Subject: Two-wheeled CanSat rover for the come-back contest

Hello,

Our student team needs a two-wheeled CanSat rover. A rocket throws it out at about 4 km. It steers itself under our parafoil towards a target given as map coordinates, frees itself from the wing about 3 m above the ground, drops, and drives the rest of the way. We want to follow it by radio. We need two a year.

It travels in a carrier tube 147 mm in inside diameter and 240 mm long, together with the folded wing. The class allows 1,050 g at launch. Our wing with its risers and lines weighs about 130 g of that.

The rover hangs from the wing by two risers and is steered by two brake lines. Its opening can jerk the rover with 35 g. Each brake must be pulled in by at least 60 mm, against about 1 N. At release all four must come free together.

The ground is a dry lake bed with fine dust, ruts and ledges of up to 15 mm. The rover must survive the 3 m drop, then drive at 0.5 m/s or more for one hour.

We charge with a two-cell lithium balance charger (7.4 V, three-pole XH plug) and want to do so without opening the rover. On the range we must also be able to change the battery with hand tools. The motors and the release must stay dead until we arm them by hand, from outside.

We can spend about 1,500 euros on each rover, parts and work together, and nothing on tooling. How and where it is made is up to you.

Please tell us openly where you had to compromise.

Regards,
The CanSat team

# The design

**1. What the scales and the drop demand**

The class limit less the wing leaves 1,050 − 130 = 920 g. I aim for 830 g, but the estimates add up to more: wheels 172, motors 180, frame 245, boards and sensors 145, cells 100, steering and release 46, tail 24, together 912 g. I calculate with 912 g, a weight of 8.9 N.

- Drop: 0.912 × 9.81 × 3 = 27 J. If the force rises evenly over 20 mm of crush, it peaks at 2 × 27 / 0.020 = 2,700 N. That is 300 g, or 1,350 N per wheel.
- Wing opening: 1.04 kg × 9.81 × 35 = 357 N. Shared by two risers leaning 45°, it gives 250 N on each.

**2. The axle lies along the carrier**

Laid across the tube, two 54 mm gearmotors and two 20 mm tyres already need 148 mm, and the tube has 147. Along it, the wheels can be 140 mm. The rover is 224 mm wide over the wheel screws' heads, which leaves 16 mm. The wing has the space above the top deck.

**3. The tyres are the landing gear**

Each tyre is routed from closed-cell foam of 150 kg/m³ and weighs about 40 g; solid rubber would weigh about 300 g. Crushed by 20 mm, it meets the ground over 98 × 20 mm, less a quarter for the notches. At 0.7 to 1.0 MPa that bears 1,030 to 1,470 N, which brackets the load. The lowest screw heads clear the ground by 24 mm with the body level and 21 mm at 6° nose up.

**4. No wheel load on the gearbox**

A wheel fixed straight to the 4 mm motor shaft has its middle at least 10 mm out: 1,350 × 10 / 6.28 mm³ = 2,150 MPa, so the shaft bends. Instead, a fixed 6061 stub carries the hub on two 6803 bearings. At its inner bearing shoulder (17 outside, 14 bore) it sees 1,350 × 10 / 260 = 52 MPa. A loose drive shaft passes through it and turns the hub disc by a 7 mm square with 0.3 mm of play, so it carries only torque.

**5. A tail that reaches far and still packs**

The motors' torque turns the body backwards, and a tail must stop it. A rigid tail inside the tube could touch at most 32 mm behind the axle, even with the wheels against the tube's wall, and 0.4 N m / 0.032 m = 12.5 N exceeds the rover's weight. So the tail folds.

- A straight 40° blade would touch 61 mm back, carry 6.6 N and leave 2.3 N on the wheels. A trailing toe moves the contact to 94 mm: 4.3 N on the tail, 4.6 N on the wheels.
- That 4.3 N acts 54 mm behind the pin and needs 0.23 N m. The spring gives 0.29 open, so the tail stands; a landing folds it.

**6. Drive and steering torque**

- Wheels: at a 15 mm ledge the wheel's lever is 43 mm. With the tail helping, both motors need 8.9 × 0.043 / (1 + 43/94) = 0.26 N m and are rated 0.4 together. At 80 rpm the rover makes 0.59 m/s.
- Steering: one servo arm of 40 mm pulls each brake line doubled, so 60° of swing draws in 70 mm. It needs 2 × 1 N × 0.040 = 0.08 N m before friction; the servo is rated 0.13 and stalls at 0.39.

**7. One cut frees four lines**

A second servo to pull a pin weighs about 31 g, over 20 g more than a hot-wire cutter, and the mass limit has no room for that. Instead, a single 1.5 mm line crosses two printed forks like a pin, and both risers and both brakes end in loops round it. A hot coil in a ceramic tube burns it: 7.4 V / 3.7 ohm = 2 A for about 1.5 s. A timer ends any pulse after 3.3 s. An ultrasonic ranger looking down gives the height.

**8. The frame between the wheels**

Two folded side plates of 1.9 mm 6061-T6 join wheels, motors and decks. Milled frames would cost more machine time; the price decides for folded sheet. Each plate takes about 1,070 N at 300 g. The bottom deck is a folded 1.21 mm tray that comes off with the cells. A laminate rear plate stiffens the stack.

**9. Supply and leads**

Two cells in series hold 7.4 × 2.2 = 16 Wh, or 1.6 hours at 10 W. Three boards carry supply, control and radio. The cells' plug is rated 10 A for a 7.9 A peak, the motor plugs 3 A for 2.2 A. The flight pin's lead has a plug of its own kind, so it fits no supply socket. No lead crosses a moving joint.

**How each family is made, for two rovers a year**

- Side plates, bottom deck: laser-cut and folded, then painted. The hard 6061 needs a 5.7 mm inside radius.
- Hub discs, steering arm, cell guards: laser-cut, flat.
- Hubs, stubs, drive shafts, sleeves, pin: turned aluminium; flats, square and flange holes follow.
- Spacers and posts: turned acetal, light and insulating.
- Tail, bracket, forks: printed nylon powder, so no mould.
- Top deck, rear plate, cutter base and lid: routed phenolic laminate.
- Tyres, cell pads: routed foam.
- Tail spring: coiled music wire.
- Circuit boards: etched and drilled FR4, then soldered.
- Bought: gearmotors, servo, bearings, cells, straps, sensors, radio, connectors, hot-wire coil, fasteners.

**Order of assembly**

1. Stack the power and processor boards on their spacers.
2. Build the top deck aside with GPS, cutter, servo and radio board; lay it on and plug in.
3. Build each side plate with motor and stub; slide it in along the axle.
4. Screw the forks through the top deck into the side plates.
5. Fill the bottom deck with tail, ranger and cells; screw it on from below.
6. Add the rear plate, then hubs, drive shafts, tyres and discs.
7. Plug in the cutter and, last, the arming key.

To change the cells, pull two plugs at the front edge, take out four screws, lower the tray while passing both plugs down through the power board's openings, and open the straps.

**Check against the brief**

The model doesn't yet have the changes that this list asks for before release: it still has the low tray with the present cells, the 1.9 mm side plates without stiffening, bearings not specified as sealed, the untrimmed front without a foam strip, and the untrimmed rear without a shield for the key.

- Carrier: met, 140 × 224 mm with the tail folded, in 147 × 240 mm. Packing the wing is to be tested.
- Launch mass: to be weighed. The estimates give 1,042 g, only 8 g under the limit, which is less than their own error. My own 830 g aim is missed.
- 3 m drop: not met where a 15 mm ledge lies under the body, nor on flat ground at 6° nose up if the foam is soft; otherwise to be tested, foam grade first. The speed at which your wing sinks adds to the 27 J; I still need it from you. After 20 mm of crush only 1 to 4 mm of ground clearance is left, so such a ledge strikes the tray under the cells. Foam at the soft end crushes by 20 × √(1,350 / 1,030) = 23 mm, so before release the tray must rise by at least 23 + 15 − 21 = 17 mm, with boards, ranger and tail rearranged under an unmoved top deck. The cells must become thinner or move, as only 13.6 mm is then left under the motors for their padded and strapped 14.5 mm. I estimate 200 MPa in the side plates against a yield of 275, a margin of 1.4 where I would like 1.5; spots at the screws reach yield. That stays open: the side plates need thicker sheet, or stiffening at the screws, within the mass limit. The outer bearing takes nearly all of a wheel's load, 1,350 × 7.5 / 8 = 1,270 N, which is about the static rating of a 6803: compare it with the maker's figure before ordering, and take a larger bearing if it is exceeded. Feel it for roughness after each drop.
- Landing nose first: not met. The front edges lie only 10 to 12 mm inside the tread, so a nose-first landing can strike them. Before release everything at the front, side plates and GPS receiver included, must end at least 23 mm inside it, as deep as soft tyres crush, behind a foam strip against ledges, to be drop-tested. The strip must leave the two plugs for the cell change within reach and weigh no more than the trimming saves, as only 8 g are left.
- Landing tail first: not met. The arming key's grip and the folded tail lie only 6 to 7 mm inside the tread, so such a landing can strike them, and a key knocked out stops both motors. Before release everything at the rear, key, rear plate and folded tail included, must also end at least 23 mm inside it, with the key shielded from 15 mm ledges but still within reach, to be drop-tested.
- 35 g opening: to be tested.
- Brakes: travel met, 70 mm against the 60 asked for. The pull needs 0.08 N m before friction, against 0.13 rated; with the lines' friction in the eyelets it is to be tested.
- Release at 3 m, all lines together: to be tested.
- Speed: 0.59 m/s at the motors' 80 rpm; under load to be tested. One hour: to be tested; the cells last 1.6 hours if the average stays at the 10 W that I assume.
- 15 mm ledges: the torque suffices, but the edge needs friction of about 0.8. To be tested, and ruts too.
- Dust: the parts list names plain 6803 bearings and must ask for sealed ones (2RS); body open at the front. To be tested.
- Charging, arming, cell change: met, by a socket and a pull-out key at the rear plate and by the removable tray.
- Finding the target, radio: a GPS receiver and a modem are aboard; homing and range are to be tested.
- 1,500 euros: not costed; parts and work must be added up before release. Folded sheet, printed nylon, stock gearmotors and identical wheels serve it. No tooling: met, as no piece needs a mould or die of its own.
- Tail fold: a printed bump on the toe meets the top deck's edge at 105° and leaves the tip over 5 mm from the servo. At that angle the tip stands above the rear plate's top edge, so that plate doesn't stop it; without the bump the deck's edge would do so only at about 110°, with the tip less than 1 mm from the servo. Before release, try the fold by hand near the servo.

A trade-off I accept:

- The body hangs on the axle and nods in a hard stop, so the controller slows at only 0.2 m/s².

design.py (build123d, millimetres) builds the pieces and their assembly, and ends with product, the parts list, where each made piece names the folder of its shop programs. Its other words: bodies: what moves as one, the first standing still; joins: how the copies of a body hold; joints: a tree, each at 0 in the pose drawn; lifted: off the floor for this move; stops: copies that meet at the end of a range; rolls: how it runs on the floor; springs: their two ends; cables: drawn only; order: each copy with the way it comes from, and how far; show: about six seconds of the product at work; along: threaded on before the wire is fixed; in_place: wound, tied or threaded where it sits; yearly: how many are made in a year; spec: the ratings, loads, sizes and flows of such a product; drives: what moves each axis. Part 1 of 2:

FILE: design.py
"""Two-wheeled CanSat rover, as it stands after dropping from its parafoil.

The body's frame has its origin in the middle of the axle: x along the axle, y rearward, z up.
"""

import math

from build123d import *


# Stance
WHEEL_D = 140
TRACK_OUT = 111  # middle of the axle to a tyre's outer face
PITCH = 6  # nose up, resting on the tail
WHEEL_CLOCK = {-1: -12, 1: -8}

# Stock and holes
SHEET, SIDE_T, BEND_R = 1.52, 1.9, 5.7  # aluminium sheet, that of the side plates, and the inside radius that their hard temper needs
TRAY_T, TRAY_R = 1.21, 1.3  # the bottom deck's sheet and inside radius
DECK_T, BOARD_T, CORNER_R = 1.5, 1.6, 2
M2_CLEAR, M3_CLEAR, BOARD_HOLE, SUNK_HEAD_D = 2.4, 3.4, 3.2, 6.72
LEAD_IN = 0.4

# Wheel. The tyre is cross-linked polyethylene foam of 150 kg/m3 that bears 0.7 MPa at 25% crush and 1.0 MPa at 50%
TYRE_W = 20
NOTCHES, NOTCH_W, NOTCH_DEPTH = 16, 7, 7
NOTCH_R = 2.2  # root radius
RECESS_D, RECESS_DEPTH, SQUEEZE = 51, 3, 0.5
DISC_D, WHEEL_SCREWS, SCREW_CIRCLE_R = 48, 4, 19.5
WINDOW_D, WINDOW_CIRCLE_R = 10, 13
SLEEVE_D, SLEEVE_BORE, SLEEVE_L = 6, 3.2, 11
TYRE_BORE, TYRE_HOLE = 29.2, 5.8  # the foam grips hub and sleeves
DISC_X = TRACK_OUT - RECESS_DEPTH - SQUEEZE

# Gearmotor: standard 25D face, 7 boss, two M3 holes 17 apart, 4 mm D-shaft
GEARBOX_D, GEARBOX_L, CAN_D, MOTOR_L = 25, 23, 24.4, 54
MOTOR_BOSS_D, MOTOR_BOSS_L, MOTOR_HOLE_R, MOTOR_HOLE_DEPTH = 7, 2.5, 8.5, 6
SHAFT_D, SHAFT_L, SHAFT_FLAT, SHAFT_IN = 4, 12.5, 1.5, 8
MOTOR_TAG_R, MOTOR_TAG_L = 8, 4
SEAM, FACE_PLATE_T, END_CAP_T, CASE_SCREW_R, VENT_Z = 0.3, 4.5, 1.5, 9.5, 28

# Floating axle: each hub runs on two 6803 bearings on a fixed stub, which takes the wheel's loads.
# The drive shaft is loose at both ends, on the motor's flat and in the disc's square, and so carries only torque
BEARING_BORE, BEARING_D, BEARING_W, BEARING_PRESS, BEARING_SLIP = 17, 26, 5, 0.01, 0.02
SIDE_OUT = 83  # outer face of a side plate
STUB_FLANGE_D, STUB_FLATS, STUB_FLANGE_T, STUB_SCREW_R, STUB_ROOT_D, STUB_BORE, STUB_FLOOR = 44, 32, 3, 18, 19.5, 14, 2.5
SPIGOT_D, SPIGOT_L, HEAD_POCKET_D, HEAD_POCKET_DEPTH = 9.5, 1.7, 6.2, 1.9
RING_GROOVE_D, RING_GROOVE_W, RING_D, RING_T, RING_LAND = 16.4, 1.3, 19.9, 1.2, 1.2  # snap ring SW 17
HUB_D, HUB_L, HUB_WEB_D, FLANGE_T, FLANGE_HOLE, FLANGE_HOLE_ANGLES = 30, 13, 23.5, 3.5, 6.5, (30, 60)
HUB_X = TRACK_OUT - TYRE_W
BEARING_X = (HUB_X, HUB_X + HUB_L - BEARING_W)
FLANGE_Z = DISC_X - SLEEVE_L - FLANGE_T - HUB_X
SHOULDER_Z, RING_Z = HUB_X - SIDE_OUT, HUB_X + HUB_L - SIDE_OUT
STUB_L = RING_Z + RING_GROOVE_W + RING_LAND
DRIVE_X, DRIVE_D, D_BORE_L, D_BORE_PLAY, D_PILOT, M5_CORE, DRIVE_THREAD = 86, 9, 8, 0.05, 3, 4.2, 9.5
SQUARE, SQUARE_PLAY, END_PLAY = 7, 0.3, 0.15
SQUARE_L = SHEET + 2 * END_PLAY
DRIVE_SHOULDER = DISC_X - END_PLAY - DRIVE_X
DRIVE_L = DRIVE_SHOULDER + SQUARE_L

# The stack, from the top down; each height is an underside
SPACER_D, PILLAR_THREAD, M3_CORE, STACK_STUD_L = 8, 8, 2.5, 16
UPPER_L, LOWER_L, RADIO_L, POST_L = 31, 20, 13, 15
TOP_Z = 28
RADIO_Z = TOP_Z - RADIO_L - BOARD_T
PROCESSOR_Z = TOP_Z - UPPER_L - BOARD_T
POWER_Z = PROCESSOR_Z - LOWER_L - BOARD_T
BOTTOM_Z = POWER_Z - POST_L - SIDE_T - TRAY_T  # the posts stand on the side plates' flanges, and the bottom deck lies beneath those
TOP_FACE, BOTTOM_FACE = TOP_Z + DECK_T, BOTTOM_Z + TRAY_T
TOP_W = 2 * (SIDE_OUT - SIDE_T)
BOARD_W, FRONT_Y, RADIO_W, RADIO_FRONT = 158, -52, 148, -39
BOARD_REAR, RADIO_REAR = 41, 22
BOTTOM_W, BOTTOM_DEPTH, FRONT_LIP = 155, 70, 6
REAR_LIP, END_NOTCH, BOTTOM_WINDOW = 12, (11, 40), ((0, 18), 26, 14)  # lightening
CORNER_X, CORNER_Y = 74, (-47, 36)
BOTTOM_POST_X, BOTTOM_POST_Y = 72, 28
TOP_SCREW_X, TOP_SCREW_Y = 68, 13.5
MOTOR_BAY_X, MOTOR_BAY_Y = 19, (-22, 14)  # the processor board's cut-outs


def four(x, y):
    return [(i * x, j * y) for j in (-1, 1) for i in (-1, 1)]


def pair(at, x=0, y=0):
    return [(at[0] + side * x, at[1] + side * y) for side in (-1, 1)]


CORNERS = [p for y in CORNER_Y for p in pair((0, y), CORNER_X)]
RADIO_POSTS = pair((0, -35), 70) + pair((0, 17), 58)
BOTTOM_POSTS, TOP_SCREWS = four(BOTTOM_POST_X, BOTTOM_POST_Y), four(TOP_SCREW_X, TOP_SCREW_Y)

# Side plates
SIDE_FRONT, SIDE_SHOULDER, SIDE_KNEE = -46, 12, -27
TOP_FLANGE_W, TOP_FLANGE_L, BOTTOM_FLANGE_W, BOTTOM_FLANGE_L = 40, 20, 64, 15
REAR_Y, REAR_FLANGE_L, REAR_FLANGE_LOW = 46, 16, -20
SIDE_WINDOWS, SIDE_WINDOW_R = [((-32.5, -3), 18, 27), ((28.5, -1), 13, 22)], 4  # middle, width, height
CLINCH_HOLE, SPIGOT_HOLE = 4.2, 9.8

# Rear plate, the stack's shear wall; its notches are for the main switch, and for the arming and charging sockets: middle, width, height
REAR_W, REAR_T, REAR_GAP, REAR_SCREW_X, REAR_SCREW_Z = 156, 1, 0.5, 72, (-14, 6)
REAR_SCREWS = [(side * REAR_SCREW_X, z) for z in REAR_SCREW_Z for side in (-1, 1)]
REAR_FACE = REAR_Y + REAR_T
SWITCH_X, PANEL_X, PANEL_W = -42, 48, 34
REAR_NOTCHES = [(SWITCH_X, 18, 12), (PANEL_X, PANEL_W + 3, 9)]

# Riser forks, one on each side of the top deck, well inside the tyres
RISER_X, LINE_D, LINE_Z, LINE_HOLE, LINE_MOUTH_R = 60, 1.5, 3, 3, 1  # the release line, its height over the deck, and its hole in each cheek
FORK_GAP, CHEEK_T, CHEEK_H, FORK_NOSE, FORK_HEEL = 12, 4, 7.5, 9, 16  # nose and heel from the line
FOOT_T, FOOT_W, FOOT_FRONT, BRAKE_EYE_Z, BRAKE_EYE_R, BRAKE_EYE_HOLE = 4, 36, 3.5, 4.8, 4.8, 6.7
EYELET_BORE, EYELET_D, EYELET_L, EYELET_FLANGE_D, EYELET_FLANGE_T, EYELET_HOLE = 4, 6.5, 2.5, 9, 1.2, 6.6
FORK_W = FORK_GAP + 2 * CHEEK_T
LINE_Y = -(FORK_W + LINE_D) / 2

# On the top deck
GPS_AT, GPS_W, GPS_H, PATCH_W, PATCH_H = (-42, -34), 22, 6, 18, 2.5
GPS_SCREW_X, GPS_THREAD = 7, 4
SERVO_AT, SERVO_L, SERVO_W, SERVO_OFFSET = (0, 33), 32, 17, -8  # mini servo; its case's middle from its shaft
SERVO_BELOW, SERVO_ABOVE, SERVO_TAB_T, SERVO_SCREWS_APART = 23, 5.5, 2.5, 41
HORN_D, HORN_Z, HORN_T, HORN_SCREW_R, SPLINE_D = 16.5, 7.5, 3, 5.5, 6
ARM_R, ARM_TIP_W, ARM_BORE = 40, 11, 5
ARM_SWING, ARM_POSE = 60, -30
CUTTER_X, CUTTER_L, CUTTER_W, CUTTER_T = 29, 26, 22, 5
CUTTER_FLOOR, LID_T, LID_BOSS, LID_SCREW, LID_REST = 1.6, 1, 5, (10.5, -1), (8, 1.8)
COIL_Y, COIL_D, COIL_L, HEATER_WIRE, COIL_TAIL_W = 6, 2.4, 8, 0.2, 0.8
TUBE_D, TUBE_BORE, TUBE_L, BASE_SLOT_W, LID_SLOT_W = 6, 4, 14, 5.6, 4.8  # the ceramic tube round the coil lies in a slot of the base and one of the lid
CUTTER_AT = (CUTTER_X, LINE_Y - COIL_Y)
TERMINAL_X, TERMINAL_Y, LUG_T, BARREL_W, BARREL_H = 5.5, -6, 0.5, 2.4, 5
JACK_AT, JACK_BUSH, JACK_BUSH_L, JACK_BODY_H, JACK_TAG_Y, JACK_TAG_L = (50, 37), 6, 5, 10, 2.4, 4
BARREL_X = (CUTTER_L + BARREL_W) / 2 + 0.3
SERVO_SCREWS = [(SERVO_AT[0] + SERVO_OFFSET + side * SERVO_SCREWS_APART / 2, SERVO_AT[1]) for side in (-1, 1)]
SERVO_MIDDLE = (SERVO_AT[0] + SERVO_OFFSET, SERVO_AT[1])
GPS_SCREWS, TERMINALS = pair(GPS_AT, GPS_SCREW_X), pair((CUTTER_AT[0], CUTTER_AT[1] + TERMINAL_Y), TERMINAL_X)
LID_SCREWS = pair((0, LID_SCREW[1]), LID_SCREW[0])

# On the bottom deck
CELL_X, CELL_W, CELL_L, CELL_T = 46.5, 35, 62, 10  # lithium polymer size 103562
STRAP_W, STRAP_T, STRAP_L = 20, 1, 230
GUARD_T, GUARD_SPAN = 0.5, CELL_L - 4  # under the strap the guard ends within the pouch's flat top
PAD_W, PAD_L, PAD_T, PAD_FLOOR, PAD_FRONT_T = 42, 66, 8, 2, 5
RANGER_AT, RANGER_L, RANGER_W, RANGER_SPACER_L = (0, -3), 47, 22, 11
RANGER_SCREW, SONAR_X, SONAR_D, SONAR_H, SONAR_HOLE = (20, 8), 10.5, 16, 12, 16.6
RANGER_SCREWS, SONARS = pair(RANGER_AT, *RANGER_SCREW), pair(RANGER_AT, SONAR_X)
BOTTOM_HOLES = [(BOTTOM_POSTS + RANGER_SCREWS, M3_CLEAR), (SONARS, SONAR_HOLE)]
RANGER_Z = BOTTOM_FACE + RANGER_SPACER_L
CELL_Z = BOTTOM_FACE + PAD_FLOOR

# Tail: a steep blade with a trailing toe, on the bottom deck's rear lip.
# Its spring holds it open against the motors' torque; in a landing, and for the carrier, it folds up behind the rear plate.
# The pin lies so high that the folding root never comes below the bottom deck
TAIL_ROOT_W, KNEE_W, TAIL_T, TAIL_ANGLE, KNEE_L = 54, 28, 3, 40, 26
ROOT_T, TOE_W, TOE_ANGLE, TOE_R, TIP_L, TIP_RISE = 4.4, 18, 6, 10, 6, 34
KNUCKLE_R, KNUCKLE_X, LUG_R, LUG_X, TAIL_PLAY = 5, 22.8, 4.6, 19.2, 0.4
PIN_D, PIN_L, PIN_PLAY = 5, 59, 0.3
GROOVE_D, GROOVE_W, CLIP_D, CLIP_T, CLIP_AT = 4, 0.9, 9, 0.7, 27.2  # E-clip DIN 6799
BRACKET_T, BRACKET_LOW, BRACKET_TOP, BRACKET_SCREW_X, BRACKET_SCREW_Z, HINGE_OUT = 3.2, -10, 10, 12, -5, 5.1  # from the pin's axis
SPRING_WIRE, SPRING_R, SPRING_TURNS, SPRING_PITCH, SPRING_LEG, SPRING_PRELOAD = 1.6, 4.25, 21, 1.7, 10, 142  # music wire
HINGE_Y, HINGE_Z = BOTTOM_DEPTH / 2 + BRACKET_T + HINGE_OUT, -32.5
TAIL_OFFSET = SPRING_R + SPRING_WIRE / 2  # the blade's upper face, from the pin's axis
SPRING_ANGLE = 360 * SPRING_TURNS + 90 - TAIL_ANGLE
SPRING_W = SPRING_PITCH * SPRING_ANGLE / 360

BODY = Location((0, 0, WHEEL_D / 2), (-PITCH, 0, 0))


def world(*point):
    return (BODY * Pos(*point)).position


def heading(*direction):
    return Vector(*direction).rotate(Axis.X, -PITCH)


def sloping(length, angle):
    """A step (y, z) rearward, so many degrees down."""
    return Vector(length, 0).rotate(Axis.Z, -angle)


def along_blade(down, below):
    """A point (y, z) beside the pin: so far down the blade, and so far under the pin's axis."""
    return sloping(down, TAIL_ANGLE) + sloping(below, TAIL_ANGLE + 90)


# The middle line of the tail. The toe is as long as it takes for the bend at its tip to touch the ground
KNEE = along_blade(KNEE_L, TAIL_OFFSET + TAIL_T / 2)
TOE_SLOPE, TIP_BEND = math.radians(TOE_ANGLE + PITCH), math.radians(TOE_ANGLE + TIP_RISE)
TOE_L = (world(0, HINGE_Y + KNEE.X, HINGE_Z + KNEE.Y).Z - TAIL_T / 2 - TOE_R * (1 - math.cos(TOE_SLOPE))) / math.sin(TOE_SLOPE) + TOE_R * math.tan(TIP_BEND / 2)
TOE = KNEE + sloping(TOE_L, TOE_ANGLE)
TIP = TOE + sloping(TIP_L, -TIP_RISE)
TAIL_FOLD = round(math.degrees(math.acos((REAR_FACE + TAIL_T / 2 - HINGE_Y) / TIP.length) - math.atan2(TIP.Y, TIP.X)), 1)
# The bump on the toe that stops the fold at the top deck's rear edge: its corners (y, z) in the body's frame, with the tail folded
TAIL_STOP = [(REAR_FACE, TOP_Z), (REAR_FACE + 6.5, TOP_Z - 3.5), (REAR_FACE + 6.5, TOP_FACE + 1), (REAR_FACE, TOP_FACE + 1)]

# Plug families: pitch, housing beyond the outer pins, front, back, height, mated height, pin, hole in the board; a side-entry socket lies so far ahead of its pins
PH = dict(series="PH", amps=2, pitch=2, ends=1.95, front=-2.8, back=1.7, high=6, mated=8, pin=0.5, hole=0.75)  # JST PH
XH = dict(series="XH", amps=3, pitch=2.5, ends=2.45, front=-3.4, back=2.35, high=7, mated=9.8, pin=0.64, hole=1)  # JST XH
XH4 = {**XH, "hole": 0.95}  # with three or four poles
XA = dict(series="XA", amps=3, pitch=2.5, ends=2.5, front=-3.2, back=3.2, high=7.6, mated=9.7, pin=0.64, hole=0.95)  # JST XA, with a latch: only the flight pin's lead has it
PH_SIDE, XH_SIDE = {**PH, "ahead": 0.25}, {**XH4, "ahead": 2.2}
VH_SIDE = dict(series="VH", amps=10, pitch=3.96, ends=1.95, front=-5, back=3.5, high=9.4, mated=16.5, pin=1.14, hole=1.7, ahead=4)  # JST VH, with a latch
RCY = dict(series="RCY", amps=3, pitch=2.54, ends=1.75, front=-2, back=2, high=17, mated=22.5, pin=0.64, hole=1)  # red two-pole power plug
SOCKET_WALL, SOCKET_DEPTH, PIN_BELOW, KEY_W, PLUG_GRIP = 0.5, 4.5, 3.4, 1.6, 0.04

# Sockets: board, family, poles, middle of the pin row, turn
BOARD_Z = {"power": POWER_Z, "processor": PROCESSOR_Z, "radio": RADIO_Z}
SOCKETS = {
    "cells": ("power", VH_SIDE, 3, (65, -44.5), -90),
    "charge": ("power", XH_SIDE, 3, (57.5, REAR_FACE - XH_SIDE["ahead"] - XH_SIDE["high"]), 180),
    "power link": ("power", PH, 12, (-35, -47.5), 0),
    "cutter feed": ("power", XH4, 4, (-59, -47.5), 0),
    "ranger": ("power", PH, 4, (-3, -47.5), 0),
    "power in": ("processor", PH, 12, (-35, -30), 0),
    "serial out": ("processor", PH, 6, (-59, -46.5), 0),
    "supply out": ("processor", PH, 2, (-44, -46.5), 0),
    "ejection": ("processor", XA, 2, (-7, -46.5), 0),
    "left motor": ("processor", XH, 2, (27, -46.5), 0),
    "right motor": ("processor", XH, 2, (57, -46.5), 0),
    "servo": ("processor", PH_SIDE, 3, (-40, 30), 180),
    "serial in": ("radio", PH, 6, (36.5, -35), 0),
    "cutter in": ("radio", XH_SIDE, 4, (52, -29.8), 0),
    "supply in": ("radio", PH, 2, (12, -35), 0),
    "gps": ("radio", PH_SIDE, 4, (GPS_AT[0], 15.5), 180),
    "cutter": ("radio", RCY, 2, (52, -22), 0),
}
UNDERNEATH = {"power in"}
PLUGGED = [name for name in SOCKETS if name != "charge"]  # the charger brings its own lead, with the JST XH balance plug of a two-cell pack

# The arming key is a bridged XT30 plug without a latch. Its socket, an XT30PW, ends flush with the rear plate, so that the whole grip stands outside
ARMING_X, XT_W, XT_H, XT_L, XT_REACH, XT_WALL, XT_DEPTH, XT_KEY = 39.5, 10, 5.2, 9, 13.1, 0.6, 5.2, 1.2  # the mouth lies so far from the pins
XT_PITCH, XT_PIN, XT_HOLE, XT_PIN_L, XT_LEG, XT_LEG_HOLE = 5, 1.6, 1.9, 2.6, (5.5, 10), 1
KEY_GRIP_L, KEY_RIBS, KEY_RIB_PITCH = 12, 4, 2
ARMING_AT = (ARMING_X, REAR_FACE - XT_REACH)
ARMING_PINS, ARMING_LEGS = pair(ARMING_AT, XT_PITCH / 2), pair((ARMING_X, ARMING_AT[1] + XT_LEG[1]), XT_LEG[0])

# The main switch is a right-angle slide switch on the power board, sunk behind the rear plate where nothing brushes it
SWITCH_AT, SWITCH_BODY, SWITCH_KNOB, SWITCH_THROW = (SWITCH_X, 38.5), (8.6, 4.4, 4.4), (2, 4, 2), 2
SWITCH_PINS, SWITCH_PIN_HOLE, SWITCH_PIN_L = (-2, 0, 2), 0.9, 2.4  # clipped after soldering
SWITCH_LEGS, SWITCH_LEG_HOLE = (-4.1, 4.1), 1.5

# Ways for the leads, each wide enough for its plug, and lightening windows: middle, width, depth
CELL_SLOT, GPS_SLOT, CUTTER_SLOT = ((10, -43.5), 14, 10.5), ((GPS_AT[0], -14), 12, 6.5), (SOCKETS["cutter"][3], 8, 6)
SERVO_WINDOW = (SERVO_MIDDLE, SERVO_L + 0.6, SERVO_W + 0.6)
POWER_WINDOWS, RADIO_WINDOW = [((-37, 4), 58, 46), ((33, 3.5), 54, 39)], ((-29, -11), 66, 36)
BRACKET_NOTCH = ((0, BOARD_REAR), 2 * KNUCKLE_X + 2, 2 * BOARD_REAR - BOTTOM_DEPTH + 2)
WINDOW_R, BOARD_SLOT_R = 1.8, 1
RADIO_AT, RADIO_TURN, RADIO_SIZE, AERIAL_Z, AERIAL_L = (33, 2), 90, (22, 34, 3), 2, 31  # the aerial lies along the axle, inside the body


def pins(family, poles):
    return [(k - (poles - 1) / 2) * family["pitch"] for k in range(poles)]


def on_board(name):
    """A socket's place on its board."""
    _, _, _, at, turn = SOCKETS[name]
    return Location((*at, 0), (180, 0, 0)) if name in UNDERNEATH else Location((*at, BOARD_T), (0, 0, turn))


def socket_place(name):
    return Pos(0, 0, BOARD_Z[SOCKETS[name][0]]) * on_board(name)


def stand(family):
    """How a socket's housing stands or lies over its pins."""
    return Location((0, -family["ahead"], -family["front"]), (90, 0, 0)) if "ahead" in family else Location()


def plug_place(name):
    return socket_place(name) * stand(SOCKETS[name][1])


def piece_name(name, half):
    _, family, poles, _, _ = SOCKETS[name]
    return f"{family['series']}{poles} {'side ' * (half == 'socket' and 'ahead' in family)}{half}"


def sockets(piece):
    """The names, as in SOCKETS, of all that have a kind of socket or plug."""
    half = piece.split()[-1]
    return [name for name in (SOCKETS if half == "socket" else PLUGGED) if piece_name(name, half) == piece]


def holes(points, d):
    with Locations(*points):
        Hole(d / 2)


def rounded_window(at, width, depth, radius):
    with BuildSketch() as window:
        with Locations(at):
            RectangleRounded(width, depth, radius)
    return window.sketch


def panel(width, front, back):
    return rounded_window((0, (front + back) / 2), width, back - front, CORNER_R)


def turned(profile):
    """The half section (radius, z) of a turned piece."""
    with BuildSketch(Plane.XZ) as section:
        Polygon(*profile, align=None)
    return section.sketch


UP = (Align.CENTER, Align.CENTER, Align.MIN)
DOWN = (Align.CENTER, Align.CENTER, Align.MAX)


# Wheels


def tyre_outline():
    with BuildSketch() as outline:
        Circle(WHEEL_D / 2)
        with PolarLocations(WHEEL_D / 2, NOTCHES):
            RectangleRounded(2 * NOTCH_DEPTH, NOTCH_W, NOTCH_R, mode=Mode.SUBTRACT)
    return outline.sketch


def make_tyre():
    with BuildPart() as tyre:
        extrude(tyre_outline(), TYRE_W)
        with Locations((0, 0, 0), (0, 0, TYRE_W - RECESS_DEPTH)):
            Cylinder(RECESS_D / 2, RECESS_DEPTH, align=UP, mode=Mode.SUBTRACT)
        Hole(TYRE_BORE / 2)
        with PolarLocations(SCREW_CIRCLE_R, WHEEL_SCREWS):
            Hole(TYRE_HOLE / 2)
    return tyre.part


def make_hub_disc():
    with BuildPart() as disc:
        with BuildSketch():
            Circle(DISC_D / 2)
            with PolarLocations(WINDOW_CIRCLE_R, WHEEL_SCREWS, 45):
                Circle(WINDOW_D / 2, mode=Mode.SUBTRACT)
            RectangleRounded(SQUARE + SQUARE_PLAY, SQUARE + SQUARE_PLAY, 1, mode=Mode.SUBTRACT)  # takes the drive
        extrude(amount=SHEET)
        with PolarLocations(SCREW_CIRCLE_R, WHEEL_SCREWS):
            Hole(SLEEVE_BORE / 2)
    return disc.part


def hub_profile():
    """The outside, from the inner end: nose, flange, barrel."""
    c, back, barrel, rim = LEAD_IN, FLANGE_Z + FLANGE_T, HUB_D / 2, DISC_D / 2
    return [(barrel - c, 0), (barrel, c), (barrel, FLANGE_Z), (rim - c, FLANGE_Z), (rim, FLANGE_Z + c),
            (rim, back - c), (rim - c, back), (barrel, back), (barrel, HUB_L - c), (barrel - c, HUB_L)]


def make_hub():
    """A bearing is pressed in from each end, up to the web"""
    seat = (BEARING_D - BEARING_PRESS) / 2
    half = [(HUB_WEB_D / 2, BEARING_W), (seat, BEARING_W), (seat, LEAD_IN), (seat + LEAD_IN, 0)]
    with BuildPart() as hub:
        revolve(turned([*hub_profile(), *[(r, HUB_L - z) for r, z in half[::-1]], *half]), Axis.Z)
        with PolarLocations(SCREW_CIRCLE_R, WHEEL_SCREWS):
            Hole(3 / 2)  # tapped M3
        for start in FLANGE_HOLE_ANGLES:
            with PolarLocations(SCREW_CIRCLE_R, WHEEL_SCREWS, start):
                Hole(FLANGE_HOLE / 2)  # lightening
    return hub.part


def d_bore():
    """A sliding fit on the motor's flatted shaft."""
    with BuildSketch() as bore:
        Circle((SHAFT_D + D_BORE_PLAY) / 2)
        with Locations((SHAFT_FLAT + D_BORE_PLAY, 0)):
            Rectangle(SHAFT_D, SHAFT_D, align=(Align.MIN, Align.CENTER), mode=Mode.SUBTRACT)
    return bore.sketch


def make_drive_shaft():
    """The centre screw seats on the square's end and leaves the disc free; pushed in, the shaft stops on the stub's floor, not on the gearbox"""
    c, shank, mouth = LEAD_IN, DRIVE_D / 2, SHAFT_D / 2 + LEAD_IN
    cone = D_BORE_L - (M5_CORE - D_PILOT) / 2 / math.tan(math.radians(59))
    with BuildPart() as shaft:
        revolve(turned([(shank - c, 0), (shank, c), (shank, DRIVE_L - c), (shank - c, DRIVE_L), (M5_CORE / 2, DRIVE_L), (M5_CORE / 2, D_BORE_L),
                        (D_PILOT / 2, cone), (D_PILOT / 2, mouth - D_PILOT / 2), (mouth, 0)]), Axis.Z)
        extrude(d_bore(), D_BORE_L, mode=Mode.SUBTRACT)
        with Locations((0, 0, DRIVE_L)):
            Cylinder(5 / 2, DRIVE_THREAD, align=DOWN, mode=Mode.SUBTRACT)  # tapped M5
        with BuildSketch(Plane.XY.offset(DRIVE_SHOULDER)):
            Circle(DRIVE_D)
            Rectangle(SQUARE, SQUARE, mode=Mode.SUBTRACT)
        extrude(amount=SQUARE_L, mode=Mode.SUBTRACT)
    return shaft.part


def tube(d, bore, length):
    with BuildPart() as part:
        Cylinder(d / 2, length, align=UP)
        chamfer(part.edges().filter_by(GeomType.CIRCLE), LEAD_IN)
        Hole(bore / 2)
    return part.part


def make_clamp_sleeve():
    return tube(SLEEVE_D, SLEEVE_BORE, SLEEVE_L)


def stub_profile():
    """The outside, from the motor's end: spigot, flange, root, bearing seat."""
    c, spigot, rim, root, seat = LEAD_IN, SPIGOT_D / 2, STUB_FLANGE_D / 2, STUB_ROOT_D / 2, (BEARING_BORE - BEARING_SLIP) / 2
    return [(spigot - c, -SPIGOT_L), (spigot, c - SPIGOT_L), (spigot, 0), (rim - c, 0), (rim, c), (rim, STUB_FLANGE_T - c), (rim - c, STUB_FLANGE_T),
            (root + 1, STUB_FLANGE_T), (root, STUB_FLANGE_T + 1), (root, SHOULDER_Z), (seat, SHOULDER_Z), (seat, STUB_L - c), (seat - c, STUB_L)]


def make_stub_axle():
    """Pilots on the motor's boss; the pockets clear the motor screws' heads"""
    c, bore, pilot = LEAD_IN, STUB_BORE / 2, MOTOR_BOSS_D / 2
    with BuildPart() as stub:
        revolve(turned([*stub_profile(), (bore, STUB_L), (bore, STUB_FLOOR), (pilot, STUB_FLOOR), (pilot, c - SPIGOT_L), (pilot + c, -SPIGOT_L)]), Axis.Z)
        with BuildSketch(Plane.XZ):
            with Locations((RING_GROOVE_D / 2, RING_Z)):
                Rectangle(1, RING_GROOVE_W, align=Align.MIN)
        revolve(axis=Axis.Z, mode=Mode.SUBTRACT)
        with PolarLocations(MOTOR_HOLE_R, 2):
            Cylinder(HEAD_POCKET_D / 2, HEAD_POCKET_DEPTH, align=UP, mode=Mode.SUBTRACT)
        with PolarLocations(STUB_SCREW_R, 4, 45):
            Hole(3 / 2)  # tapped M3
        Box(STUB_FLATS, STUB_FLATS, 2 * STUB_L, mode=Mode.INTERSECT)
    return stub.part


def make_gearmotor():
    with BuildPart() as motor:
        Cylinder(GEARBOX_D / 2, GEARBOX_L, align=DOWN)
        Cylinder(CAN_D / 2, MOTOR_L, align=DOWN)
        chamfer([motor.edges().filter_by(GeomType.CIRCLE).sort_by(Axis.Z)[k] for k in (0, -1)], 0.6)
        Cylinder(MOTOR_BOSS_D / 2 - 0.02, MOTOR_BOSS_L, align=UP)
        with Locations((0, 0, -MOTOR_L)):
            Cylinder(4, 2, align=DOWN)
            with PolarLocations(MOTOR_TAG_R, 2):
                Box(0.5, 2.5, MOTOR_TAG_L, align=DOWN)
        with Locations((0, 0, -SHAFT_IN)):
            Cylinder(SHAFT_D / 2 + 0.02, SHAFT_IN + MOTOR_BOSS_L, align=UP, mode=Mode.SUBTRACT)
        with PolarLocations(MOTOR_HOLE_R, 2):
            Cylinder(3 / 2, MOTOR_HOLE_DEPTH, align=DOWN, mode=Mode.SUBTRACT)
        # Seams at the face plate, the gearbox's back and the end cap
        with BuildSketch(Plane.XZ):
            with Locations((GEARBOX_D / 2, -FACE_PLATE_T), (CAN_D / 2, -GEARBOX_L - SEAM / 2), (CAN_D / 2, END_CAP_T - MOTOR_L)):
                Rectangle(2 * SEAM, SEAM)
        revolve(axis=Axis.Z, mode=Mode.SUBTRACT)
        # The gearbox's two sunk cross screws
        with BuildSketch():
            with PolarLocations(CASE_SCREW_R, 2, 90):
                Circle(2)
                Circle(1.75, mode=Mode.SUBTRACT)
                Rectangle(2.2, 0.5)
                Rectangle(0.5, 2.2)
        extrude(amount=-0.8, mode=Mode.SUBTRACT)
        # Vents in the can, and the crimps that hold its end cap
        with PolarLocations(CAN_D / 2, 2):
            with Locations(Location((0, 0, -VENT_Z), (0, 90, 0))):
                Cylinder(1.25, 2, mode=Mode.SUBTRACT)
        with PolarLocations(CAN_D / 2, 4, 45):
            with Locations((0, 0, -MOTOR_L)):
                Box(1.6, 3, END_CAP_T + 1, align=UP, mode=Mode.SUBTRACT)
    return motor.part


def make_gearmotor_shaft():
    with BuildPart() as shaft:
        with Locations((0, 0, -SHAFT_IN)):
            Cylinder(SHAFT_D / 2 - 0.01, SHAFT_IN + SHAFT_L, align=UP)
        chamfer(shaft.edges().sort_by(Axis.Z)[-1], 0.3)
        with Locations((SHAFT_FLAT, 0, MOTOR_BOSS_L + 1)):
            Box(SHAFT_D, SHAFT_D, SHAFT_L, align=(Align.MIN, Align.CENTER, Align.MIN), mode=Mode.SUBTRACT)
    return shaft.part


def ring(d, bore, width):
    with BuildPart() as part:
        Cylinder(d / 2, width, align=UP)
        Hole(bore / 2)
    return part.part


def make_bearing_outer_ring():
    return ring(BEARING_D, 20.3, BEARING_W)


def make_bearing_inner_ring():
    return ring(19.9, BEARING_BORE, BEARING_W)


def make_snap_ring():
    with BuildPart() as part:
        add(ring(RING_D, RING_GROOVE_D, RING_T))
        Box(RING_D, 3, RING_D, align=(Align.MIN, Align.CENTER, Align.CENTER), mode=Mode.SUBTRACT)
    return part.part


# Frame


def side_flanges():
    """Each flange of the left side plate: its outward way, where its outer face lies, its span, its length, and its holes (along, up, d)."""
    return [((0, 1), TOP_Z, (-TOP_FLANGE_W / 2, TOP_FLANGE_W / 2), TOP_FLANGE_L, [(k * TOP_SCREW_Y, SIDE_OUT - TOP_SCREW_X, CLINCH_HOLE) for k in (-1, 1)]),
            ((0, -1), -BOTTOM_FACE, (-BOTTOM_FLANGE_W / 2, BOTTOM_FLANGE_W / 2), BOTTOM_FLANGE_L, [(k * BOTTOM_POST_Y, SIDE_OUT - BOTTOM_POST_X, M3_CLEAR) for k in (-1, 1)]),
            ((1, 0), REAR_Y, (REAR_FLANGE_LOW, SIDE_SHOULDER), REAR_FLANGE_L, [(z, SIDE_OUT - REAR_SCREW_X, CLINCH_HOLE) for z in REAR_SCREW_Z])]


def side_web():
    """The flat of the left side plate between its bends; x is rearward, y up."""
    top, bottom, rear = (reach - BEND_R - SIDE_T for _, reach, *_ in side_flanges())
    with BuildSketch() as web:
        Polygon((SIDE_FRONT, SIDE_KNEE), (-BOTTOM_FLANGE_W / 2, -bottom), (BOTTOM_FLANGE_W / 2, -bottom), (rear, REAR_FLANGE_LOW), (rear, SIDE_SHOULDER),
                (TOP_FLANGE_W / 2, top), (-TOP_FLANGE_W / 2, top), (SIDE_FRONT, SIDE_SHOULDER), align=None)
        Circle(SPIGOT_HOLE / 2, mode=Mode.SUBTRACT)
        with PolarLocations(MOTOR_HOLE_R, 2):
            Circle(M3_CLEAR / 2, mode=Mode.SUBTRACT)
        with PolarLocations(STUB_SCREW_R, 4, 45):
            Circle(M3_CLEAR / 2, mode=Mode.SUBTRACT)
        for window in SIDE_WINDOWS:
            add(rounded_window(*window, SIDE_WINDOW_R), mode=Mode.SUBTRACT)
    return web.sketch


def make_left_side_plate():
    outer = BEND_R + SIDE_T
    with BuildPart() as plate:
        extrude(side_web(), SIDE_T)
        for way, reach, (start, end), length, bores in side_flanges():
            out, along = Vector(*way, 0), Vector(abs(way[1]), abs(way[0]), 0)
            with BuildSketch(Plane(out * (reach - outer) + along * (start + end) / 2, out, out.cross(Vector(0, 0, 1)))):
                with Locations((0, outer)):
                    Circle(outer)
                    Circle(BEND_R, mode=Mode.SUBTRACT)
                Rectangle(outer, outer, align=Align.MIN, mode=Mode.INTERSECT)
                with Locations((BEND_R, outer)):
                    Rectangle(SIDE_T, length - outer, align=Align.MIN)
            extrude(amount=(end - start) / 2, both=True)
            for at, up, d in bores:
                with Locations(Plane(out * reach + along * at + Vector(0, 0, up), z_dir=out)):
                    Hole(d / 2, SIDE_T)
    return plate.part


def make_right_side_plate():
    with BuildPart() as plate:
        add(make_left_side_plate())
        mirror(about=Plane.YZ, mode=Mode.REPLACE)
    return plate.part


def make_top_deck():
    with BuildPart() as deck:
        extrude(panel(TOP_W, FRONT_Y, REAR_FACE), DECK_T)
        for window in (SERVO_WINDOW, GPS_SLOT, CUTTER_SLOT):
            extrude(rounded_window(*window, WINDOW_R), DECK_T, mode=Mode.SUBTRACT)
        holes(CORNERS + RADIO_POSTS + TOP_SCREWS + SERVO_SCREWS + TERMINALS, M3_CLEAR)
        holes(GPS_SCREWS, M2_CLEAR)
        holes([JACK_AT], JACK_BUSH + 0.2)
    return deck.part


def bottom_windows():
    with BuildSketch() as windows:
        with Locations(*pair((0, 0), BOTTOM_W / 2)):
            RectangleRounded(2 * END_NOTCH[0], END_NOTCH[1], SIDE_WINDOW_R)
        add(rounded_window(*BOTTOM_WINDOW, SIDE_WINDOW_R))
    return windows.sketch


def make_bottom_deck():
    """A folded tray: its lips make it a beam between the side plates, and the rear one carries the tail. Four screws let it down with the cells"""
    half, outer = BOTTOM_DEPTH / 2, TRAY_R + TRAY_T
    with BuildPart() as deck:
        with BuildSketch(Plane.YZ):
            with Locations((0, REAR_LIP)):
                RectangleRounded(BOTTOM_DEPTH, 2 * REAR_LIP, outer)
                RectangleRounded(BOTTOM_DEPTH - 2 * TRAY_T, 2 * (REAR_LIP - TRAY_T), TRAY_R, mode=Mode.SUBTRACT)
            Polygon((-half, 0), (half, 0), (half, REAR_LIP), (0, REAR_LIP), (0, FRONT_LIP), (-half, FRONT_LIP), align=None, mode=Mode.INTERSECT)
        extrude(amount=BOTTOM_W / 2, both=True)
        extrude(bottom_windows(), TRAY_T, mode=Mode.SUBTRACT)
        for points, d in BOTTOM_HOLES:
            holes(points, d)
        with Locations(*[Plane((x, half, HINGE_Z + BRACKET_SCREW_Z - BOTTOM_Z), z_dir=(0, 1, 0)) for x in (-BRACKET_SCREW_X, BRACKET_SCREW_X)]):
            Hole(M3_CLEAR / 2, TRAY_T)
    return deck.part


def make_rear_plate():
    """x along the axle, y up"""
    top = TOP_Z - REAR_GAP
    with BuildPart() as plate:
        with BuildSketch():
            with Locations((0, (top + POWER_Z) / 2)):
                RectangleRounded(REAR_W, top - POWER_Z, CORNER_R)
            for x, width, high in REAR_NOTCHES:
                with Locations((x, POWER_Z)):
                    RectangleRounded(width, 2 * high, WINDOW_R, mode=Mode.SUBTRACT)
        extrude(amount=REAR_T)
        holes(REAR_SCREWS, M3_CLEAR)
    return plate.part


def pillar(length):
    """Tapped M3 from both ends"""
    with BuildPart() as part:
        add(tube(SPACER_D, M3_CORE, length))
        with Locations((0, 0, 0), (0, 0, length - PILLAR_THREAD)):
            Cylinder(3 / 2, PILLAR_THREAD, align=UP, mode=Mode.SUBTRACT)
    return part.part


def make_upper_spacer():
    return pillar(UPPER_L)


def make_lower_spacer():
    return pillar(LOWER_L)


def make_radio_spacer():
    return tube(SPACER_D, M3_CLEAR, RADIO_L)


def make_ranger_spacer():
    return tube(SPACER_D, M3_CLEAR, RANGER_SPACER_L)


def make_bottom_post():
    """Tapped M3 right through"""
    return tube(SPACER_D, 3, POST_L)


# Boards


def power_outline():
    with BuildSketch() as outline:
        add(panel(BOARD_W, FRONT_Y, BOARD_REAR))
        # A tongue carries the arming and charging sockets out through the rear plate
        add(rounded_window((PANEL_X, BOARD_REAR), PANEL_W, 2 * (REAR_FACE - BOARD_REAR), CORNER_R))
        for window in (CELL_SLOT, BRACKET_NOTCH, *POWER_WINDOWS):
            add(rounded_window(*window, BOARD_SLOT_R), mode=Mode.SUBTRACT)
        fillet([v for v in outline.vertices() if abs(v.Y - BOARD_REAR) < 0.01 and abs(v.X) < BOTTOM_POST_X], BOARD_SLOT_R)
    return outline.sketch


def processor_outline():
    front, back = MOTOR_BAY_Y
    with BuildSketch() as outline:
        add(panel(BOARD_W, FRONT_Y, BOARD_REAR))
        with Locations(*pair((0, (front + back) / 2), BOARD_W / 2)):
            RectangleRounded(BOARD_W - 2 * MOTOR_BAY_X, back - front, CORNER_R, mode=Mode.SUBTRACT)
    return outline.sketch


def radio_outline():
    with BuildSketch() as outline:
        add(panel(RADIO_W, RADIO_FRONT, RADIO_REAR))
        add(rounded_window(*RADIO_WINDOW, CORNER_R), mode=Mode.SUBTRACT)
    return outline.sketch


BOARD_HOLES = {"power": CORNERS + BOTTOM_POSTS, "processor": CORNERS, "radio": RADIO_POSTS}


def pin_holes(name):
    _, family, poles, _, _ = SOCKETS[name]
    return [tuple((on_board(name) * Pos(x, 0)).position)[:2] for x in pins(family, poles)]


def bare_board(which, outline):
    with BuildPart() as board:
        extrude(outline, BOARD_T)
        holes(BOARD_HOLES[which], BOARD_HOLE)
        for name, (on, family, *_) in SOCKETS.items():
            if on == which:
                holes(pin_holes(name), family["hole"])
    return board.part


def make_power_board():
    with BuildPart() as board:
        add(bare_board("power", power_outline()))
        for places, d in ((SWITCH_PINS, SWITCH_PIN_HOLE), (SWITCH_LEGS, SWITCH_LEG_HOLE)):
            holes([(SWITCH_AT[0] + x, SWITCH_AT[1]) for x in places], d)
        holes(ARMING_PINS, XT_HOLE)
        holes(ARMING_LEGS, XT_LEG_HOLE)
    return board.part


def make_processor_board():
    return bare_board("processor", processor_outline())


def make_radio_board():
    return bare_board("radio", radio_outline())


def plug_body(family, poles, grip=0):
    """What enters a socket: a block with a key on its front."""
    width, depth = 2 * (pins(family, poles)[-1] + family["ends"]), family["back"] - family["front"]
    with BuildPart() as body:
        with Locations((0, (family["front"] + family["back"]) / 2, family["high"])):
            Box(width - 2 * SOCKET_WALL, depth - 2 * SOCKET_WALL + grip, SOCKET_DEPTH, align=DOWN)
        with Locations((0, family["front"] + SOCKET_WALL, family["high"])):
            Box(KEY_W, 2 * SOCKET_WALL, SOCKET_DEPTH - 1, align=DOWN)
    return body.part


def make_socket(family, poles):
    width, depth, pin = 2 * (pins(family, poles)[-1] + family["ends"]), family["back"] - family["front"], family["pin"]
    housing, tip = stand(family), family["high"] - 1
    with BuildPart() as socket:
        with Locations(housing * Pos(0, (family["front"] + family["back"]) / 2)):
            Box(width, depth, family["high"], align=UP)
        with Locations(housing):
            add(plug_body(family, poles), mode=Mode.SUBTRACT)
        for x in pins(family, poles):
            with Locations(housing * Pos(x, 0, tip)):
                Box(pin, pin, tip + family["ahead"] + pin / 2 if "ahead" in family else SOCKET_DEPTH, align=DOWN)
            with Locations((x, 0, -PIN_BELOW)):
                Box(pin, pin, PIN_BELOW + housing.position.Z + pin / 2, align=UP)
    return socket.part


def make_plug(family, poles):
    width, depth = 2 * (pins(family, poles)[-1] + family["ends"]), family["back"] - family["front"]
    with BuildPart() as plug:
        add(plug_body(family, poles, PLUG_GRIP))
        with Locations((0, (family["front"] + family["back"]) / 2, family["high"])):
            Box(width, depth, family["mated"] - family["high"], align=UP)
        with Locations(*[(x, 0, family["high"] - 1) for x in pins(family, poles)]):
            Box(family["pin"], family["pin"], SOCKET_DEPTH, align=DOWN, mode=Mode.SUBTRACT)
        with Locations(*[(x, 0, family["mated"]) for x in pins(family, poles)]):
            Box(0.75 * family["pitch"], 2, 0.5, align=DOWN, mode=Mode.SUBTRACT)
    return plug.part


def xt_section(inset):
    """An XT30's outline across y, standing on z = 0; the two cut corners key it."""
    with BuildSketch(Plane.XZ) as section:
        with Locations((0, XT_H / 2)):
            Rectangle(XT_W - 2 * inset, XT_H - 2 * inset)
        chamfer(section.vertices().group_by(Axis.X)[-1], XT_KEY - inset / 2)
    return section.sketch


def xt_contacts(start, end):
    with BuildPart() as contacts:
        with Locations(*[Location((x, start, XT_H / 2), (-90, 0, 0)) for x in (-XT_PITCH / 2, XT_PITCH / 2)]):
            Cylinder(XT_PIN / 2, end - start, align=UP)
    return contacts.part


def make_arming_socket():
    """Drawn about its mouth, which faces +y."""
    with BuildPart() as socket:
        extrude(xt_section(0), XT_L, dir=(0, -1, 0))
        extrude(xt_section(XT_WALL), XT_DEPTH, dir=(0, -1, 0), mode=Mode.SUBTRACT)
        add(xt_contacts(-XT_REACH - 1, -1))
        with Locations(*[(x, y, XT_H / 2) for x, y in pair((0, -XT_REACH), XT_PITCH / 2)]):
            Cylinder(XT_PIN / 2 - 0.1, XT_H / 2 + XT_PIN_L, align=DOWN)
        with Locations(*[(x, y, XT_H / 2) for x, y in pair((0, XT_LEG[1] - XT_REACH), XT_LEG[0])]):
            Box(0.5, 0.5, XT_H / 2 + XT_PIN_L, align=DOWN)
            Box(2 * XT_LEG[0] - XT_W + 0.5, 2, 1)
    return socket.part


def make_arming_key():
    with BuildPart() as key:
        extrude(xt_section(0), KEY_GRIP_L, dir=(0, 1, 0))
        extrude(xt_section(XT_WALL - PLUG_GRIP / 2), XT_DEPTH, dir=(0, -1, 0))
        add(xt_contacts(-XT_DEPTH, -1), mode=Mode.SUBTRACT)
        with Locations((0, KEY_GRIP_L / 2, XT_H / 2)):
            with GridLocations(XT_W, KEY_RIB_PITCH, 2, KEY_RIBS):
                Box(0.8, KEY_RIB_PITCH / 2, XT_H, mode=Mode.SUBTRACT)
    return key.part


# Tail


def make_tail():
    half_plan = [(TAIL_ROOT_W / 2, -HINGE_OUT), (TAIL_ROOT_W / 2, KNUCKLE_R), (KNEE_W / 2, KNEE.X), (TOE_W / 2, TIP.X + TAIL_T)]
    with BuildPart() as tail:
        with BuildSketch(Plane.YZ):
            Circle(KNUCKLE_R)
            Polygon(along_blade(-KNUCKLE_R, 0), along_blade(-KNUCKLE_R, TAIL_OFFSET), along_blade(KNUCKLE_R, TAIL_OFFSET), along_blade(KNUCKLE_R, 0), align=None)
        extrude(amount=TAIL_ROOT_W / 2, both=True)
        Box(2 * KNUCKLE_X, TAIL_ROOT_W, TAIL_ROOT_W, mode=Mode.SUBTRACT)
        with BuildSketch(Plane.YZ):
            with BuildLine():
                FilletPolyline(along_blade(-KNUCKLE_R, TAIL_OFFSET + TAIL_T / 2), KNEE, TOE, TIP, radius=TOE_R)
                offset(amount=TAIL_T / 2)
            make_face()
            # The root is thicker as far as the spring's leg presses on it
            Polygon(along_blade(-KNUCKLE_R, TAIL_OFFSET), along_blade(-KNUCKLE_R, TAIL_OFFSET + ROOT_T), along_blade(SPRING_LEG, TAIL_OFFSET + ROOT_T),
                    along_blade(KNEE_L, TAIL_OFFSET + TAIL_T / 2), align=None)
            Polygon(*[Vector(y - HINGE_Y, z - HINGE_Z).rotate(Axis.Z, -TAIL_FOLD) for y, z in TAIL_STOP], align=None)
        extrude(amount=TAIL_ROOT_W / 2, both=True)
        with BuildSketch():
            Polygon(*half_plan, *[(-x, y) for x, y in half_plan[::-1]], align=None)
        extrude(amount=TAIL_ROOT_W, both=True, mode=Mode.INTERSECT)
        with Locations(Plane.YZ):
            Hole((PIN_D + PIN_PLAY) / 2)
    return tail.part


def make_tail_bracket():
    """Drawn about the pin's axis; the spring lies between its lugs, with one leg on its face"""
    half, foot = KNUCKLE_X - TAIL_PLAY, along_blade(0, LUG_R)
    with BuildPart() as bracket:
        with BuildSketch(Plane.YZ):
            Circle(LUG_R)
            Polygon(foot, sloping(LUG_R, -45), (-HINGE_OUT, BRACKET_TOP), (-HINGE_OUT, foot.Y + (HINGE_OUT + foot.X) * math.tan(math.radians(TAIL_ANGLE))), align=None)
        extrude(amount=half, both=True)
        Box(2 * LUG_X, TAIL_ROOT_W, TAIL_ROOT_W, mode=Mode.SUBTRACT)
        with Locations((0, -HINGE_OUT, BRACKET_LOW)):
            Box(2 * half, BRACKET_T, BRACKET_TOP - BRACKET_LOW, align=(Align.CENTER, Align.MAX, Align.MIN))
        with Locations(*[Plane((x, -HINGE_OUT, BRACKET_SCREW_Z), z_dir=(0, 1, 0)) for x in (-BRACKET_SCREW_X, BRACKET_SCREW_X)]):
            CounterSinkHole(M3_CLEAR / 2, SUNK_HEAD_D / 2, BRACKET_T, 90)
        with Locations(Plane.YZ):
            Hole((PIN_D + PIN_PLAY) / 2)
    return bracket.part

def make_tail_spring():
    """A torsion spring about z; the fixed leg lies along y."""
    with BuildPart() as spring:
        with BuildLine() as wire:
            coil = Helix(SPRING_PITCH, SPRING_W, SPRING_R)
            first, last = (Vector(*tuple(coil % t)[:2]).normalized() * SPRING_LEG for t in (0, 1))
            leg = Line(coil @ 0 - first, coil @ 0)
            Line(coil @ 1, coil @ 1 + last)
        with BuildSketch(Plane(leg @ 0, z_dir=leg % 0)):
            Circle(SPRING_WIRE / 2)
        sweep(path=wire.line, is_frenet=True)
    return spring.part


def make_tail_pin():
    with BuildPart() as pin:
        Cylinder(PIN_D / 2, PIN_L)
        chamfer(pin.edges().filter_by(GeomType.CIRCLE), LEAD_IN)
        with BuildSketch(Plane.XZ):
            with Locations(*pair((GROOVE_D / 2, 0), y=CLIP_AT + GROOVE_W / 2)):
                Rectangle(PIN_D, GROOVE_W, align=(Align.MIN, Align.CENTER))
        revolve(axis=Axis.Z, mode=Mode.SUBTRACT)
    return pin.part


# Parafoil steering and release
# One 1.5 mm Dyneema release line is tied round the rear cheek of each fork. It crosses each fork's gap like a pin, and runs straight
# from one front cheek to the other, through the cutter's coil, which therefore takes no side load.
# Each of the wing's two risers ends in a loop round that pin, and clears the tyre until it leans out 39 degrees.
# Each brake line comes down into its fork, runs through the fork's eyelet to the arm's eye and back, and ends in a loop round the same pin:
# it pulls square to the pin, between the cheeks, and so stays there. It moves twice as far as the eye, 70 mm in on one side and 61 out on the other.
# Burnt through, the line's halves run out of the four loops and stay with the rover


def make_riser_fork():
    """Drawn about the release line's crossing, x outward; the heel bears on the deck over the side plate's bend"""
    screw_x, back = TOP_SCREW_X - RISER_X, EYELET_L - FORK_NOSE
    with BuildPart() as fork:
        with BuildSketch(Plane.XZ):
            Polygon((-FORK_NOSE, 0), (FORK_HEEL, 0), (FORK_HEEL, FOOT_T), (screw_x + 2, CHEEK_H), (-FORK_NOSE, CHEEK_H), align=None)
        extrude(amount=FORK_W / 2, both=True)
        with Locations((back, 0)):
            Box(FORK_NOSE + FORK_HEEL, FORK_GAP, CHEEK_H, align=(Align.MIN, Align.CENTER, Align.MIN), mode=Mode.SUBTRACT)
        extrude(rounded_window(((FOOT_FRONT + FORK_HEEL) / 2, 0), FORK_HEEL - FOOT_FRONT, FOOT_W, CORNER_R), FOOT_T)
        with BuildSketch(Plane.YZ.offset(-FORK_NOSE)):
            with Locations((0, BRAKE_EYE_Z)):
                Circle(BRAKE_EYE_R)
                Rectangle(FORK_W, FORK_W, align=(Align.CENTER, Align.MIN), mode=Mode.INTERSECT)
        extrude(amount=EYELET_L)
        with Locations(Plane.YZ.offset(back) * Pos(0, BRAKE_EYE_Z)):
            Cylinder(BRAKE_EYE_HOLE / 2, EYELET_L, align=DOWN, mode=Mode.SUBTRACT)
        with Locations(Plane.XZ * Pos(0, LINE_Z)):
            Hole(LINE_HOLE / 2)
        fillet([e for e in fork.edges().filter_by(GeomType.CIRCLE) if abs(e.radius - LINE_HOLE / 2) < 0.01], LINE_MOUTH_R)
        holes(pair((screw_x, 0), y=TOP_SCREW_Y), M3_CLEAR)
    return fork.part


def make_steering_arm():
    hub, tip = HORN_D / 2, ARM_TIP_W / 2
    with BuildPart() as arm:
        with BuildSketch():
            Circle(hub)
            Polygon((hub, 0), (-hub, 0), (-tip, -ARM_R), (tip, -ARM_R), align=None)
            with Locations((0, -ARM_R)):
                Circle(tip)
        extrude(amount=SHEET)
        Hole(ARM_BORE / 2)
        holes([(0, -ARM_R)], EYELET_HOLE)
        holes(pair((0, 0), HORN_SCREW_R), M2_CLEAR)
    return arm.part


def make_eyelet():
    with BuildPart() as eyelet:
        Cylinder(EYELET_FLANGE_D / 2, EYELET_FLANGE_T, align=UP)
        Cylinder(EYELET_D / 2, EYELET_L, align=DOWN)
        Hole(EYELET_BORE / 2)
        fillet(eyelet.edges().filter_by(GeomType.CIRCLE).sort_by(SortBy.RADIUS)[:2], 1.1)
    return eyelet.part


def make_servo():
    with BuildPart() as servo:
        with BuildSketch(Plane.XY.offset(-SERVO_BELOW)):
            with Locations((SERVO_OFFSET, 0)):
                RectangleRounded(SERVO_L, SERVO_W, CORNER_R)
        extrude(amount=SERVO_BELOW + SERVO_ABOVE)
        with BuildSketch():
            with Locations((SERVO_OFFSET, 0)):
                RectangleRounded(SERVO_SCREWS_APART + 7, SERVO_W - 1, CORNER_R)
        extrude(amount=-SERVO_TAB_T)
        Cylinder(6, HORN_Z - 0.5, align=UP)
        Cylinder(SPLINE_D / 2 + 0.03, HORN_Z, align=UP, mode=Mode.SUBTRACT)
        holes(pair((SERVO_OFFSET, 0), SERVO_SCREWS_APART / 2), M3_CLEAR)
    return servo.part


def make_servo_horn():
    with BuildPart() as horn:
        Cylinder(SPLINE_D / 2, HORN_Z, align=UP)
        with Locations((0, 0, HORN_Z)):
            Cylinder(HORN_D / 2, HORN_T, align=UP)
            Cylinder(ARM_BORE / 2 - 0.1, HORN_T + SHEET, align=UP)
        holes(pair((0, 0), HORN_SCREW_R), 2)
    return horn.part


def cutter_islands():
    """What stands on the base's floor: a rest for the lid behind the tube, and a boss for each of the lid's screws."""
    with BuildSketch() as islands:
        with Locations((0, CUTTER_W / 2)):
            Rectangle(*LID_REST, align=(Align.CENTER, Align.MAX))
        with Locations(*LID_SCREWS):
            Rectangle(LID_BOSS, LID_BOSS)
    return islands.sketch


def tube_slot(width):
    return rounded_window((0, COIL_Y), TUBE_L + 2 * WINDOW_R, width, WINDOW_R)


def make_cutter_base():
    with BuildPart() as base:
        extrude(rounded_window((0, 0), CUTTER_L, CUTTER_W, CORNER_R), CUTTER_FLOOR)
        extrude(cutter_islands(), CUTTER_T)
        extrude(tube_slot(BASE_SLOT_W), CUTTER_FLOOR, mode=Mode.SUBTRACT)
        holes(pair((0, TERMINAL_Y), TERMINAL_X), M3_CLEAR)
        holes(LID_SCREWS, 2)  # tapped M2
    return base.part


def make_cutter_lid():
    """Holds the tube down, and keeps the wing's cloth off the terminals"""
    with BuildPart() as lid:
        extrude(rounded_window((0, 0), CUTTER_L, CUTTER_W, CORNER_R), LID_T)
        extrude(tube_slot(LID_SLOT_W), LID_T, mode=Mode.SUBTRACT)
        holes(LID_SCREWS, M2_CLEAR)
    return lid.part


def make_cutter_tube():
    """Only this sees the glowing wire: a firing warms it by 45 K, and the longest that the timer allows by 100 K"""
    return ring(TUBE_D, TUBE_BORE, TUBE_L)


def make_heater():
    """The coil hangs free in its tube, close round the line, on two copper tails that stay cool"""
    rings, axis = pair((0, TERMINAL_Y), TERMINAL_X), Location((0, COIL_Y, LINE_Z - CUTTER_FLOOR), (0, 90, 0))
    out = TUBE_L / 2 + 1.5
    tail = [(COIL_L / 2 - 1, COIL_Y), (out, COIL_Y), (out, COIL_Y - 2.5), (TERMINAL_X, COIL_Y - 2.5 - out + TERMINAL_X), rings[1]]
    with BuildPart() as heater:
        with Locations(axis):
            Cylinder(COIL_D / 2, COIL_L)
        with BuildSketch():
            with BuildLine():
                FilletPolyline(*tail, radius=1)
            trace(line_width=COIL_TAIL_W)
            with Locations(rings[1]):
                Circle(3.2)
                Rectangle(BARREL_X - TERMINAL_X, BARREL_W, align=(Align.MIN, Align.CENTER))
            mirror(about=Plane.YZ)
        extrude(amount=LUG_T, dir=(0, 0, 1))
        with Locations(*pair((0, TERMINAL_Y), BARREL_X)):
            Box(BARREL_W, BARREL_W, BARREL_H, align=UP)
        with Locations(axis):
            Hole(COIL_D / 2 - HEATER_WIRE)
        holes(rings, BOARD_HOLE)
    return heater.part


# Sensors, radio, switches and cells


def make_gps_receiver():
    with BuildPart() as gps:
        with BuildSketch():
            RectangleRounded(GPS_W, GPS_W, 1)
        extrude(amount=GPS_H)
        chamfer(gps.edges().group_by(Axis.Z)[-1], 0.4)
        with Locations(*pair((0, 0), GPS_SCREW_X)):
            Cylinder(1, GPS_THREAD, align=UP, mode=Mode.SUBTRACT)
    return gps.part


def make_gps_patch():
    with BuildPart() as patch:
        with BuildSketch():
            RectangleRounded(PATCH_W, PATCH_W, 2)
        extrude(amount=PATCH_H)
        with Locations((0, 1.5)):
            Cylinder(1, PATCH_H + 0.3, align=UP)
    return patch.part


def make_radio_modem():
    width, depth, high = RADIO_SIZE
    with BuildPart() as radio:
        Box(width, depth, 1, align=UP)
        Box(width - 3, depth - 3, high, align=UP)
        with Locations(Location((0, depth / 2 - 2, AERIAL_Z), (-90, 0, 0))):
            Cylinder(0.6, AERIAL_L, align=UP)
    return radio.part


def make_ranger():
    with BuildPart() as ranger:
        with BuildSketch():
            RectangleRounded(RANGER_L, RANGER_W, 1)
        extrude(amount=BOARD_T)
        with Locations(*pair((0, 0), SONAR_X)):
            Cylinder(SONAR_D / 2, SONAR_H, align=DOWN)
            Box(9, 4, BOARD_T + 1.5, align=UP)
        with Locations(*[(x, y, -SONAR_H) for x, y in pair((0, 0), SONAR_X)]):
            Cylinder(SONAR_D / 2 - 1.5, 0.8, align=UP, mode=Mode.SUBTRACT)
        holes(pair((0, 0), *RANGER_SCREW), BOARD_HOLE)
    return ranger.part


def make_main_switch():
    _, depth, high = SWITCH_BODY
    with BuildPart() as switch:
        Box(*SWITCH_BODY, align=UP)
        with Locations((SWITCH_THROW / 2, depth / 2, high / 2)):
            Box(*SWITCH_KNOB, align=(Align.CENTER, Align.MIN, Align.CENTER))
        with Locations(*[(x, 0) for x in SWITCH_PINS]):
            Box(0.5, 0.3, SWITCH_PIN_L, align=DOWN)
        with Locations(*[(x, 0) for x in SWITCH_LEGS]):
            Box(0.4, 1.2, SWITCH_PIN_L, align=DOWN)
    return switch.part
